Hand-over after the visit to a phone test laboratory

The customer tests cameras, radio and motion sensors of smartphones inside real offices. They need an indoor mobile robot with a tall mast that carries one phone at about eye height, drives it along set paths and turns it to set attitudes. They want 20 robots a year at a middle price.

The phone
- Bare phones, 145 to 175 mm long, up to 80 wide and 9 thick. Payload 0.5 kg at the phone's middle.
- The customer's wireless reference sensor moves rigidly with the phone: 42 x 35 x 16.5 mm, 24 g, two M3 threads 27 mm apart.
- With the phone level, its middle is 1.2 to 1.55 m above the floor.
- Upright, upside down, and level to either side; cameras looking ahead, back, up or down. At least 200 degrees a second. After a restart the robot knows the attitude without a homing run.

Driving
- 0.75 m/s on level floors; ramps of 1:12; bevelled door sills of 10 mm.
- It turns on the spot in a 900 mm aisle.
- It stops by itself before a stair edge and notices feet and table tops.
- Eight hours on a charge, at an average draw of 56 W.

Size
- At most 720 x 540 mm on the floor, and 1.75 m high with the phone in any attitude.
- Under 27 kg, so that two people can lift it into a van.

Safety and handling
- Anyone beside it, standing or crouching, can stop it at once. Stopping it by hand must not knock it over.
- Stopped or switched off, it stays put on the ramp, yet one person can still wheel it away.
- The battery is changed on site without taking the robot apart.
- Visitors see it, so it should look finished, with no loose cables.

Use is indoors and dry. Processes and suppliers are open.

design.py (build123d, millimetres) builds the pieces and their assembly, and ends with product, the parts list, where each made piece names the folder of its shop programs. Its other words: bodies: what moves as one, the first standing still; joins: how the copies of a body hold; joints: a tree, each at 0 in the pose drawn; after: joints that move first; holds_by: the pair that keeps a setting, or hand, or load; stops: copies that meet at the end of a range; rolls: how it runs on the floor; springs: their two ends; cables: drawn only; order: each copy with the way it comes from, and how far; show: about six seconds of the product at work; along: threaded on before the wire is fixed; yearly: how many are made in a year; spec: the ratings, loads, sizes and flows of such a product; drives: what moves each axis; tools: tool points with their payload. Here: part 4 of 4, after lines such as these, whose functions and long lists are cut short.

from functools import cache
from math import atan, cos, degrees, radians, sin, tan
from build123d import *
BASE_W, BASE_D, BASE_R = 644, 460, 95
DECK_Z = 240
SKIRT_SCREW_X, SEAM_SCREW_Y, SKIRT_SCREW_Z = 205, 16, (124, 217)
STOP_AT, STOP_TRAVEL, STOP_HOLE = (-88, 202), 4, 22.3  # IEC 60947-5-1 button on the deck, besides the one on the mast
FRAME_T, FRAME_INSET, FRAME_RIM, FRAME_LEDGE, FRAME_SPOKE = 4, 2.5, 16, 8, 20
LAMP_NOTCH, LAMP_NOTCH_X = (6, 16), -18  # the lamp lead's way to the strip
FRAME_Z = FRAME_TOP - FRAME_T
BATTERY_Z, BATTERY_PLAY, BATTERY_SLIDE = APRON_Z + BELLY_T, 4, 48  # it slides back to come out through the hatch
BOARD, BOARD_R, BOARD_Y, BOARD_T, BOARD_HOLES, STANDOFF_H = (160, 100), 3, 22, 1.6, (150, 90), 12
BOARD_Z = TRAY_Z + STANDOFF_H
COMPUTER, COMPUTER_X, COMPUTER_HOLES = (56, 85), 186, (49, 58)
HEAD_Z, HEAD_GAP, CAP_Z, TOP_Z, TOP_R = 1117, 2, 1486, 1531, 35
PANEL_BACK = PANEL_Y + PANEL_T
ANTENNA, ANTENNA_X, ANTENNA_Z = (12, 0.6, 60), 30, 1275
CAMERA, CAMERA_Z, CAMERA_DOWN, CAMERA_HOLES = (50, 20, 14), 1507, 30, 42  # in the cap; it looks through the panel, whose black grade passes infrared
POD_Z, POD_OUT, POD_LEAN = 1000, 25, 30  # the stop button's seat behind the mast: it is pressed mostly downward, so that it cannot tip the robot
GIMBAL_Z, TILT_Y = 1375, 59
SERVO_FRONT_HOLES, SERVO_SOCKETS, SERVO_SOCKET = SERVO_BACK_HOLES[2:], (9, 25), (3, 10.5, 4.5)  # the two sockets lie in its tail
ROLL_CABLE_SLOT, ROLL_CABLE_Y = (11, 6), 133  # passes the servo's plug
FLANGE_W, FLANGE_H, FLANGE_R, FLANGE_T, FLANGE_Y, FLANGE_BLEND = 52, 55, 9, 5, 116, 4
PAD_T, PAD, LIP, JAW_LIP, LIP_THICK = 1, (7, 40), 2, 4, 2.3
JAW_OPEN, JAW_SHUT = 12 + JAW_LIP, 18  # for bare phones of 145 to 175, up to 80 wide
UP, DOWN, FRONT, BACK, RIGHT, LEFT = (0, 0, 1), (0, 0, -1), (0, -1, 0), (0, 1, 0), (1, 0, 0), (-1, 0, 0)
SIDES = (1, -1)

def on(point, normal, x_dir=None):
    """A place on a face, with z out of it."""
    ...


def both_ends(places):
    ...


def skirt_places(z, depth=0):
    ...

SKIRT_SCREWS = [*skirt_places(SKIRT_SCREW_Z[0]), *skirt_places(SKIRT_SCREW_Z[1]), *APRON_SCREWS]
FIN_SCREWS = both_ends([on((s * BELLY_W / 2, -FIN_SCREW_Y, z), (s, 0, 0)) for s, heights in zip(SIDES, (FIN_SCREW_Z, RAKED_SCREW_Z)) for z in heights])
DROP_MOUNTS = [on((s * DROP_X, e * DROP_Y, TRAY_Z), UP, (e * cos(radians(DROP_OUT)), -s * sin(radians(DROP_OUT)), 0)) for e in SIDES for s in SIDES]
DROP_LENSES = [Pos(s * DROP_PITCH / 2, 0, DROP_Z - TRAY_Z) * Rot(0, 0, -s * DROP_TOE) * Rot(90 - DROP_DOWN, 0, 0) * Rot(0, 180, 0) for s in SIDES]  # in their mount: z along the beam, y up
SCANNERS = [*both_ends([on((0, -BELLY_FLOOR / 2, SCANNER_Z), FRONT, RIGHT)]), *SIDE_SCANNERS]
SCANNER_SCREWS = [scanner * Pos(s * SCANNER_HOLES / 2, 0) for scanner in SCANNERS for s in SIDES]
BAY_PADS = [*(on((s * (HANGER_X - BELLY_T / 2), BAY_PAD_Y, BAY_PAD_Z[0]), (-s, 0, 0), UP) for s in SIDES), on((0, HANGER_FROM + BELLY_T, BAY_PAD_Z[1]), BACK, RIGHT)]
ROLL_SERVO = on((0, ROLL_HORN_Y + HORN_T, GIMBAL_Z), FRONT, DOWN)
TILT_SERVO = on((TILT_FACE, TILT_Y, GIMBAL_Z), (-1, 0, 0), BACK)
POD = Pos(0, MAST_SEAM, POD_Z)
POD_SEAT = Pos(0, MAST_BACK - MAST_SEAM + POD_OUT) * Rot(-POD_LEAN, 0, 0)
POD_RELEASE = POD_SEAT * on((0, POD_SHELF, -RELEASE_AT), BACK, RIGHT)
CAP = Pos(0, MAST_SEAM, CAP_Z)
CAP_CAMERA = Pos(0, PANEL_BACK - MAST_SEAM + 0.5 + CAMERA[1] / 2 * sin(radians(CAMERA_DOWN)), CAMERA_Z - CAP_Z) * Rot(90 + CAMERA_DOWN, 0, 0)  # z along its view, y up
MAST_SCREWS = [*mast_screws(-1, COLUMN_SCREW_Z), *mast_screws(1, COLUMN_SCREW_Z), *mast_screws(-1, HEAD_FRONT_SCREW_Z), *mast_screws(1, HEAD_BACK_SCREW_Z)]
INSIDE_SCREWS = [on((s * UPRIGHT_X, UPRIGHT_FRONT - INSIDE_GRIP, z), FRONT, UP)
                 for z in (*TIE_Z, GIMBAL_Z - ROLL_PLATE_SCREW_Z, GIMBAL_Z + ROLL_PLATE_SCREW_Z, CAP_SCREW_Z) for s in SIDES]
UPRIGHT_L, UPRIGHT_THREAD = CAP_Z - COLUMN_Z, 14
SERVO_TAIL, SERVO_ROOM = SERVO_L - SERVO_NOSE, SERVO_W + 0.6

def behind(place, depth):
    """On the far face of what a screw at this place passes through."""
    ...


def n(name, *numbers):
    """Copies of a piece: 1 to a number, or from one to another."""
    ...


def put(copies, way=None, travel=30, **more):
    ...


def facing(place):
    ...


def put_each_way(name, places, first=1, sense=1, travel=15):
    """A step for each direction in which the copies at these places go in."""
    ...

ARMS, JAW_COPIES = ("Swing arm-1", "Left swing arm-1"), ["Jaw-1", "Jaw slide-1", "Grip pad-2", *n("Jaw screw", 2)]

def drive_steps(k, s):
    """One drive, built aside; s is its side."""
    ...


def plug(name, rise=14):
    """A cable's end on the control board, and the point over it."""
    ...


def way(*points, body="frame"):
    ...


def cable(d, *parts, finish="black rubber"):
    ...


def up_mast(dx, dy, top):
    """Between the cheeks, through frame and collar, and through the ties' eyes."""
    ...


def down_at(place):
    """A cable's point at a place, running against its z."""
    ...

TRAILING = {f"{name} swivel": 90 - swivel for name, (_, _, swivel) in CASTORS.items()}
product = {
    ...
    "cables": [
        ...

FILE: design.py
        cable(4, way(*(((COMPUTER_X + COMPUTER[0] / 2 + out, 19.5, BOARD_Z + BOARD_T + 2.3), RIGHT) for out in (1, 12)), ((240, 45, 175), BACK), ((120, 84, 200), LEFT), ((10, 98, 196), (-1, 1, 0))),
              up_mast(-7.5, 0, GIMBAL_Z), way(((-42, 160, 1300), UP), ((-42, 160, 1425), UP), *(down_at(CAP * CAP_CAMERA * on((0, -CAMERA[1] / 2 - out, -CAMERA[2] / 2), FRONT)) for out in (20, -2)))),
        cable(4, plug("mast stop"), way(((12, 100, 186), (0, 1, 0.3))), up_mast(8, 0, POD_Z),
              way(((10, 140, POD_Z - 40), UP), *(down_at(POD * POD_SEAT * on((0, -10 - out, -30), FRONT)) for out in (14, 0))), finish="yellow rubber"),
        cable(3, plug("release"), way(((18, 104, 178), (-0.4, 1, 0.3))), up_mast(-2, -3, POD_Z), way(((-2, 137, POD_Z - 68), UP), *(down_at(behind(POD * POD_RELEASE, 26 + out)) for out in (10, 0)))),
        cable(3, plug("lamps"), way(((LAMP_NOTCH_X, 120, 185), BACK), ((LAMP_NOTCH_X, 208, FRAME_Z - 5), (0, 1, 0.2)), ((LAMP_NOTCH_X, BASE_D / 2 - FRAME_INSET, FRAME_Z + FRAME_T / 2), BACK))),
        cable(4, plug("stop"), way(((-64, 110, 200), (-0.3, 1, 0.2)), ((STOP_AT[0], 175, DECK_Z - 30), BACK), ((STOP_AT[0], STOP_AT[1] - 10, DECK_Z - 30), BACK)), finish="yellow rubber"),
        cable(4, plug("head"), way(((-12, 98, 186), (1, 1, 0.3))), up_mast(-2, 3, GIMBAL_Z), way(*(down_at(ROLL_SERVO * on((SERVO_TAIL + out, 0, -SERVO_SOCKETS[1]), RIGHT)) for out in (20, -SERVO_SOCKET[0])))),
        cable(3, way(*(down_at(ROLL_SERVO * on((SERVO_TAIL + out, 0, -SERVO_SOCKETS[0]), LEFT)) for out in (-SERVO_SOCKET[0], 7)), ((13, 152, GIMBAL_Z - 55), RIGHT), ((26, 154, GIMBAL_Z - 42), UP),
                     ((26, 158, GIMBAL_Z + 17), UP), ((27, 147, GIMBAL_Z + 28), FRONT), ((28, 136, GIMBAL_Z + 17), DOWN), ((28, 136, GIMBAL_Z + 5), DOWN), ((0, 135, GIMBAL_Z - 19), LEFT), ((-24, 134, GIMBAL_Z + 8), UP)),
              way(((-10, ROLL_CABLE_Y, GIMBAL_Z + 26), RIGHT), ((0, ROLL_CABLE_Y, GIMBAL_Z + 16), DOWN), ((0, ROLL_CABLE_Y, GIMBAL_Z + 10), DOWN), ((0, ROLL_CABLE_Y - 10, GIMBAL_Z), FRONT), ((0, FLANGE_Y, GIMBAL_Z), FRONT),
                  *(down_at(TILT_SERVO * on((SERVO_TAIL + out, 0, -SERVO_SOCKETS[0]), RIGHT)) for out in (3, -SERVO_SOCKET[0])), body="cage")),
        *(cable(1.8, way(((COMPUTER_X + 10 + 4 * s, 26, BOARD_Z + BOARD_T), UP), ((110, 70 + 2 * s, 215), (-1, 0.3, 0)), ((22, 90 + 2 * s, 212), (-1, 0.5, 0))), up_mast(3, 2 * s, ANTENNA_Z),
                way(((s * ANTENNA_X, PANEL_BACK + ANTENNA[1] + 0.9, ANTENNA_Z), UP))) for s in SIDES),
    ],
    "order": [
        put("Tray-1"),
        *put_each_way("Tray nut", both_ends(skirt_places(SKIRT_SCREW_Z[0])), sense=-1, travel=5),
        put(n("Hanger nut", 4) + n("Board standoff", 4) + n("Computer standoff", 4), DOWN, 15), put(n("Belly nut", 8) + n("Mount nut", 8) + n("Grommet", 3), UP, 10),
        put(n("Deck post", 8) + n("Mast cheek", 2), UP), put(n("Post screw", 4) + n("Cheek screw", 4), DOWN),
        *(step for k, out, inward in ((1, RIGHT, LEFT), (2, LEFT, RIGHT)) for nuts in [(2 * k + 3, 2 * k + 4)] for step in (
            {"group": f"castor bar {k}", "steps": [
                put(f"Castor bar-{k}"),
                {"group": f"side scanner {k}", "steps": [put(f"Scanner plate-{k}"), put(n("Scanner nut", *nuts), inward, 5), put(f"Scanner-{k + 2}", out), put(n("Scanner screw", *nuts), out)]},
                put(f"@side scanner {k}", inward), put(n("Plate screw", 2 * k - 1, 2 * k), inward)]},
            put(f"@castor bar {k}", DOWN))),
        put(n("Bar screw", 4), DOWN),
        *(step for k, place in enumerate(DROP_MOUNTS, 1) for step in (
            {"group": f"drop sensor {k}", "steps": [
                put(f"Sensor mount-{k}"), *(step for j, lens in enumerate(DROP_LENSES, 2 * k - 1) for step in (
                    put(f"Drop sensor-{j}", facing(place * lens), 20), put(n("Drop sensor screw", 2 * j - 1, 2 * j), facing(behind(place * lens, 0)), 12)))]},
            put(f"@drop sensor {k}", DOWN))),
        put(n("Mount screw", 8), DOWN),
        *(put([f"Castor stem-{k}", f"Castor fork-{k}", f"Castor wheel-{k}"], DOWN, 50) for k in (1, 2, 3, 4)),
        put(n("Castor washer", 4), UP), put(n("Castor nut", 4), UP),
        put(["Control board-1", "Computer-1"], UP), put(n("Board screw", 4) + n("Computer screw", 4), UP),
        {"group": "belly", "steps": [
            put("Belly-1"), *put_each_way("Scanner nut", SCANNER_SCREWS[:4], sense=-1, travel=5), *put_each_way("Scanner", SCANNERS[:2]), *put_each_way("Scanner screw", SCANNER_SCREWS[:4], travel=20),
            *(step for end, inward in ((0, BACK), (1, FRONT)) for k, kind in enumerate(("Long", "Short")) for across in [(1 if k != end else -1, 0, 0)] for step in (
                {"group": f"{kind} bracket {end + 1}", "steps": [
                    put(f"{kind} bracket-{end + 1}"), put(n("Fin nut", 4 * end + 2 * k + 1, 4 * end + 2 * k + 2), across, 5), put(f"Apron nut-{2 * end + k + 1}", inward, 5)]},
                put(f"@{kind} bracket {end + 1}", across))),
            *put_each_way("Fin screw", FIN_SCREWS),
            {"group": "drives", "steps": [
                put("Pivot shaft-1"), *(step for k, s in enumerate(SIDES, 1) for out in [(s, 0, 0)] for step in (
                    put(f"Pivot block-{k}", out, 50), put(f"Thrust washer-{k}", out, 40), drive_steps(k, s), put(f"@drive {k}", out, 130), put(f"End washer-{k}", out), put(f"End screw-{k}", out)))]},
            put(n("Stop washer", 2), UP), put("@drives", UP, 120), put(n("Pivot screw", 4), DOWN), put(n("Spring guide", 2), UP, 40), put(n("Guide screw", 2), DOWN),
            *(step for k, out in ((1, RIGHT), (2, LEFT)) for step in (
                {"group": f"wheel {k}", "steps": [put(f"Wheel rim-{k}"), put(f"Tyre-{k}", (-out[0], 0, 0))]},
                put(f"@wheel {k}", out, 65), put(f"Wheel washer-{k}", out, 20), put(f"Wheel nut-{k}", out, 20))),
            put(n("Wheel spring", 2), UP, 110), put(n("Guide washer", 2), UP), put(n("Guide nut", 2), UP)]},
        put("@belly", DOWN, 60), put(n("Belly screw", 8), DOWN),
        {"group": "hanger", "steps": [put("Battery hanger-1"), *put_each_way("Bay pad", BAY_PADS)]},
        put("@hanger", UP, 100), put(n("Hanger screw", 2), UP),
        # the lamp strip is stuck round in one length, not slid on as a ring
        {"group": "deck frame", "steps": [put("Deck frame-1"), put(["Lamp tape-1", "Lamp row-1"], UP, 10)]},
        put("@deck frame", UP), put(n("Frame screw", 8), UP), put("Deck-1", UP), put(["Stop switch-1", "Stop mushroom-1"], UP, 45), put("Stop ring-1", DOWN, 35),
        {"group": "rear skirt", "steps": [put("Rear skirt-1"), put(["Main switch-1", "Charge socket-1"], BACK), put("Socket nut-1", FRONT, 15)]},
        put("@rear skirt", BACK, 240), put("Front skirt-1", FRONT, 240), *put_each_way("Skirt screw", both_ends(SKIRT_SCREWS)),
        {"group": "mast", "steps": [put("Collar-1"), put(n("Upright", 2), UP), put(n("Upright screw", 4), DOWN)]},
        put("@mast", UP), put(n("Collar screw", 4), UP), put("Mast grommet-1", UP),
        put(n("Cover slot nut", len(MAST_SCREWS)) + n("Inside slot nut", len(INSIDE_SCREWS)) + n("Pod slot nut", 4), UP, UPRIGHT_L + 10),
        put(n("Mast tie", 3), FRONT, 50), put(n("Inside screw", 6), FRONT),
        {"group": "pod", "steps": [
            put("Stop pod-1"), put(["Stop switch-2", "Stop mushroom-2"], facing(POD_SEAT), 45), put("Stop ring-2", path=[list(Plane(POD_SEAT).z_dir * -34), [0, -50, 0]]),
            put("Release button-1", facing(POD_RELEASE)), put("Release nut-1", facing(behind(POD_RELEASE, 0)), 40)]},
        put("@pod", BACK, 40), put(n("Pod screw", 4), BACK),
        {"group": "roll unit", "steps": [
            put("Roll plate-1"), put(["Roll bearing outer-1", "Roll bearing inner-1"], FRONT, 15), put(n("Dowel", 2), BACK, 15), put("Stop pin-1", FRONT, 15), put("Roll shaft-1", FRONT), put("Slot grommet-1", UP, 10),
            {"group": "roll servo", "steps": [put("Roll cradle-1"), put(["Servo-1", "Servo horn-1"], UP, 50), put(n("Roll servo screw", 4), RIGHT), put(n("Roll servo screw", 5, 8), LEFT)]},
            put("@roll servo", BACK), put(n("Cradle screw", 2), BACK, 50), put(n("Roll horn screw", 4), FRONT)]},
        put("@roll unit", FRONT, 70), put(n("Inside screw", 7, 10), FRONT),
        {"group": "cap", "steps": [put("Head cap-1"), *(put(copies, facing(CAP_CAMERA), 40) for copies in (n("Camera insert", 2), "Depth camera-1", n("Camera screw", 2)))]},
        put("@cap", UP, 50), put(n("Inside screw", 11, 12), FRONT),
        put("Column back-1", BACK, 90), put("Column front-1", FRONT, 70), put("Head back-1", BACK, 50), put("Head front-1", FRONT, 70),
        *put_each_way("Mast screw", MAST_SCREWS),
        {"group": "panel", "steps": [put("Panel-1"), put(n("Antenna", 2), BACK, 10)]},
        put("@panel", FRONT, 40), put("Tilt cage-1", FRONT), put(n("Cage screw", 4), FRONT, 70),
        {"group": "holder", "steps": [
            put("Holder-1"), put(n("Insert", 4), RIGHT, 10), put("Lock insert-1", DOWN, 20), put("Grip pad-1", LEFT, 180),
            {"group": "jaw", "steps": [put("Jaw-1"), put("Jaw slide-1", RIGHT), put(n("Jaw screw", 2), BACK), put("Grip pad-2", RIGHT, 10)]},
            put("@jaw", LEFT, 100), put(n("Jaw spring", 2), path=[[JAW_SHUT - 0.5, 0, 0], [0, -15, 0]], aside={copy: [JAW_SHUT, 0, 0] for copy in JAW_COPIES}),
            put(n("Sensor spacer", 2), FRONT, 15), put("Reference sensor-1", FRONT, 10), put(n("Sensor screw", 2), BACK)]},

        {"group": "tilt unit", "steps": [
            put(["Servo-2", "Servo horn-2"]),
            {"group": "tilt bearing", "steps": [put("Tilt plate-1"), put(["Tilt bearing outer-1", "Tilt bearing inner-1"], LEFT, 10), put("Tilt disc-1", LEFT, 10)]},
            put("@tilt bearing", LEFT, 10), put(n("Tilt horn screw", 4) + n("Tilt plate screw", 2), LEFT, 15), put("@holder", LEFT, 10), put(n("Disc screw", 4), RIGHT, 45)]},
        put("@tilt unit", LEFT, 45), put(n("Tilt servo screw", 4), RIGHT), put("Top servo screw-1", UP), put("Bottom servo screw-1", DOWN),
        {"group": "strap", "steps": [put("Battery strap-1"), put(n("Battery pad", 2), DOWN, 90)]},
        put("Battery-1", path=[[0, BATTERY_SLIDE, 0], [0, 0, 200]]),
        put("@strap", path=[[0, 0, 7], [0, BATTERY_SLIDE, 0], [0, 0, 110]]), put(n("Strap screw", 2), UP, 110),
        put("Hatch-1", path=[[0, 0, 15], [0, -400, 0]]), put(n("Hatch screw", 4), UP),
        put("Phone-1", path=[[-LIP - 0.2, 0, 0], [0, 16, 0], [-220, 0, 0]], aside={copy: [-JAW_OPEN, 0, 0] for copy in JAW_COPIES}),
        put("Lock screw-1", DOWN, 25),
    ],
    "show": [
        {"light": True, "seconds": 0.3},
        {"move": {**TRAILING, "roll": 60}, "seconds": 0.7},
        {"move": {"roll": 600, "gimbal tilt": 30}, "seconds": 1.4},
        {"move": {"gimbal roll": 90, "gimbal tilt": -90}, "seconds": 1},
        {"move": {"gimbal roll": -90, "gimbal tilt": 120}, "seconds": 1.3},
        {"move": {"gimbal roll": -180, "gimbal tilt": 0, "roll": 900}, "seconds": 1.2},
        {"move": {"gimbal roll": 0}, "seconds": 1.1},
    ],
    "spec": {"grams": 21000, "size": [BASE_W, BASE_D, TOP_Z], "volts": 25.6, "watts": 56, "run_hours": 8},
}
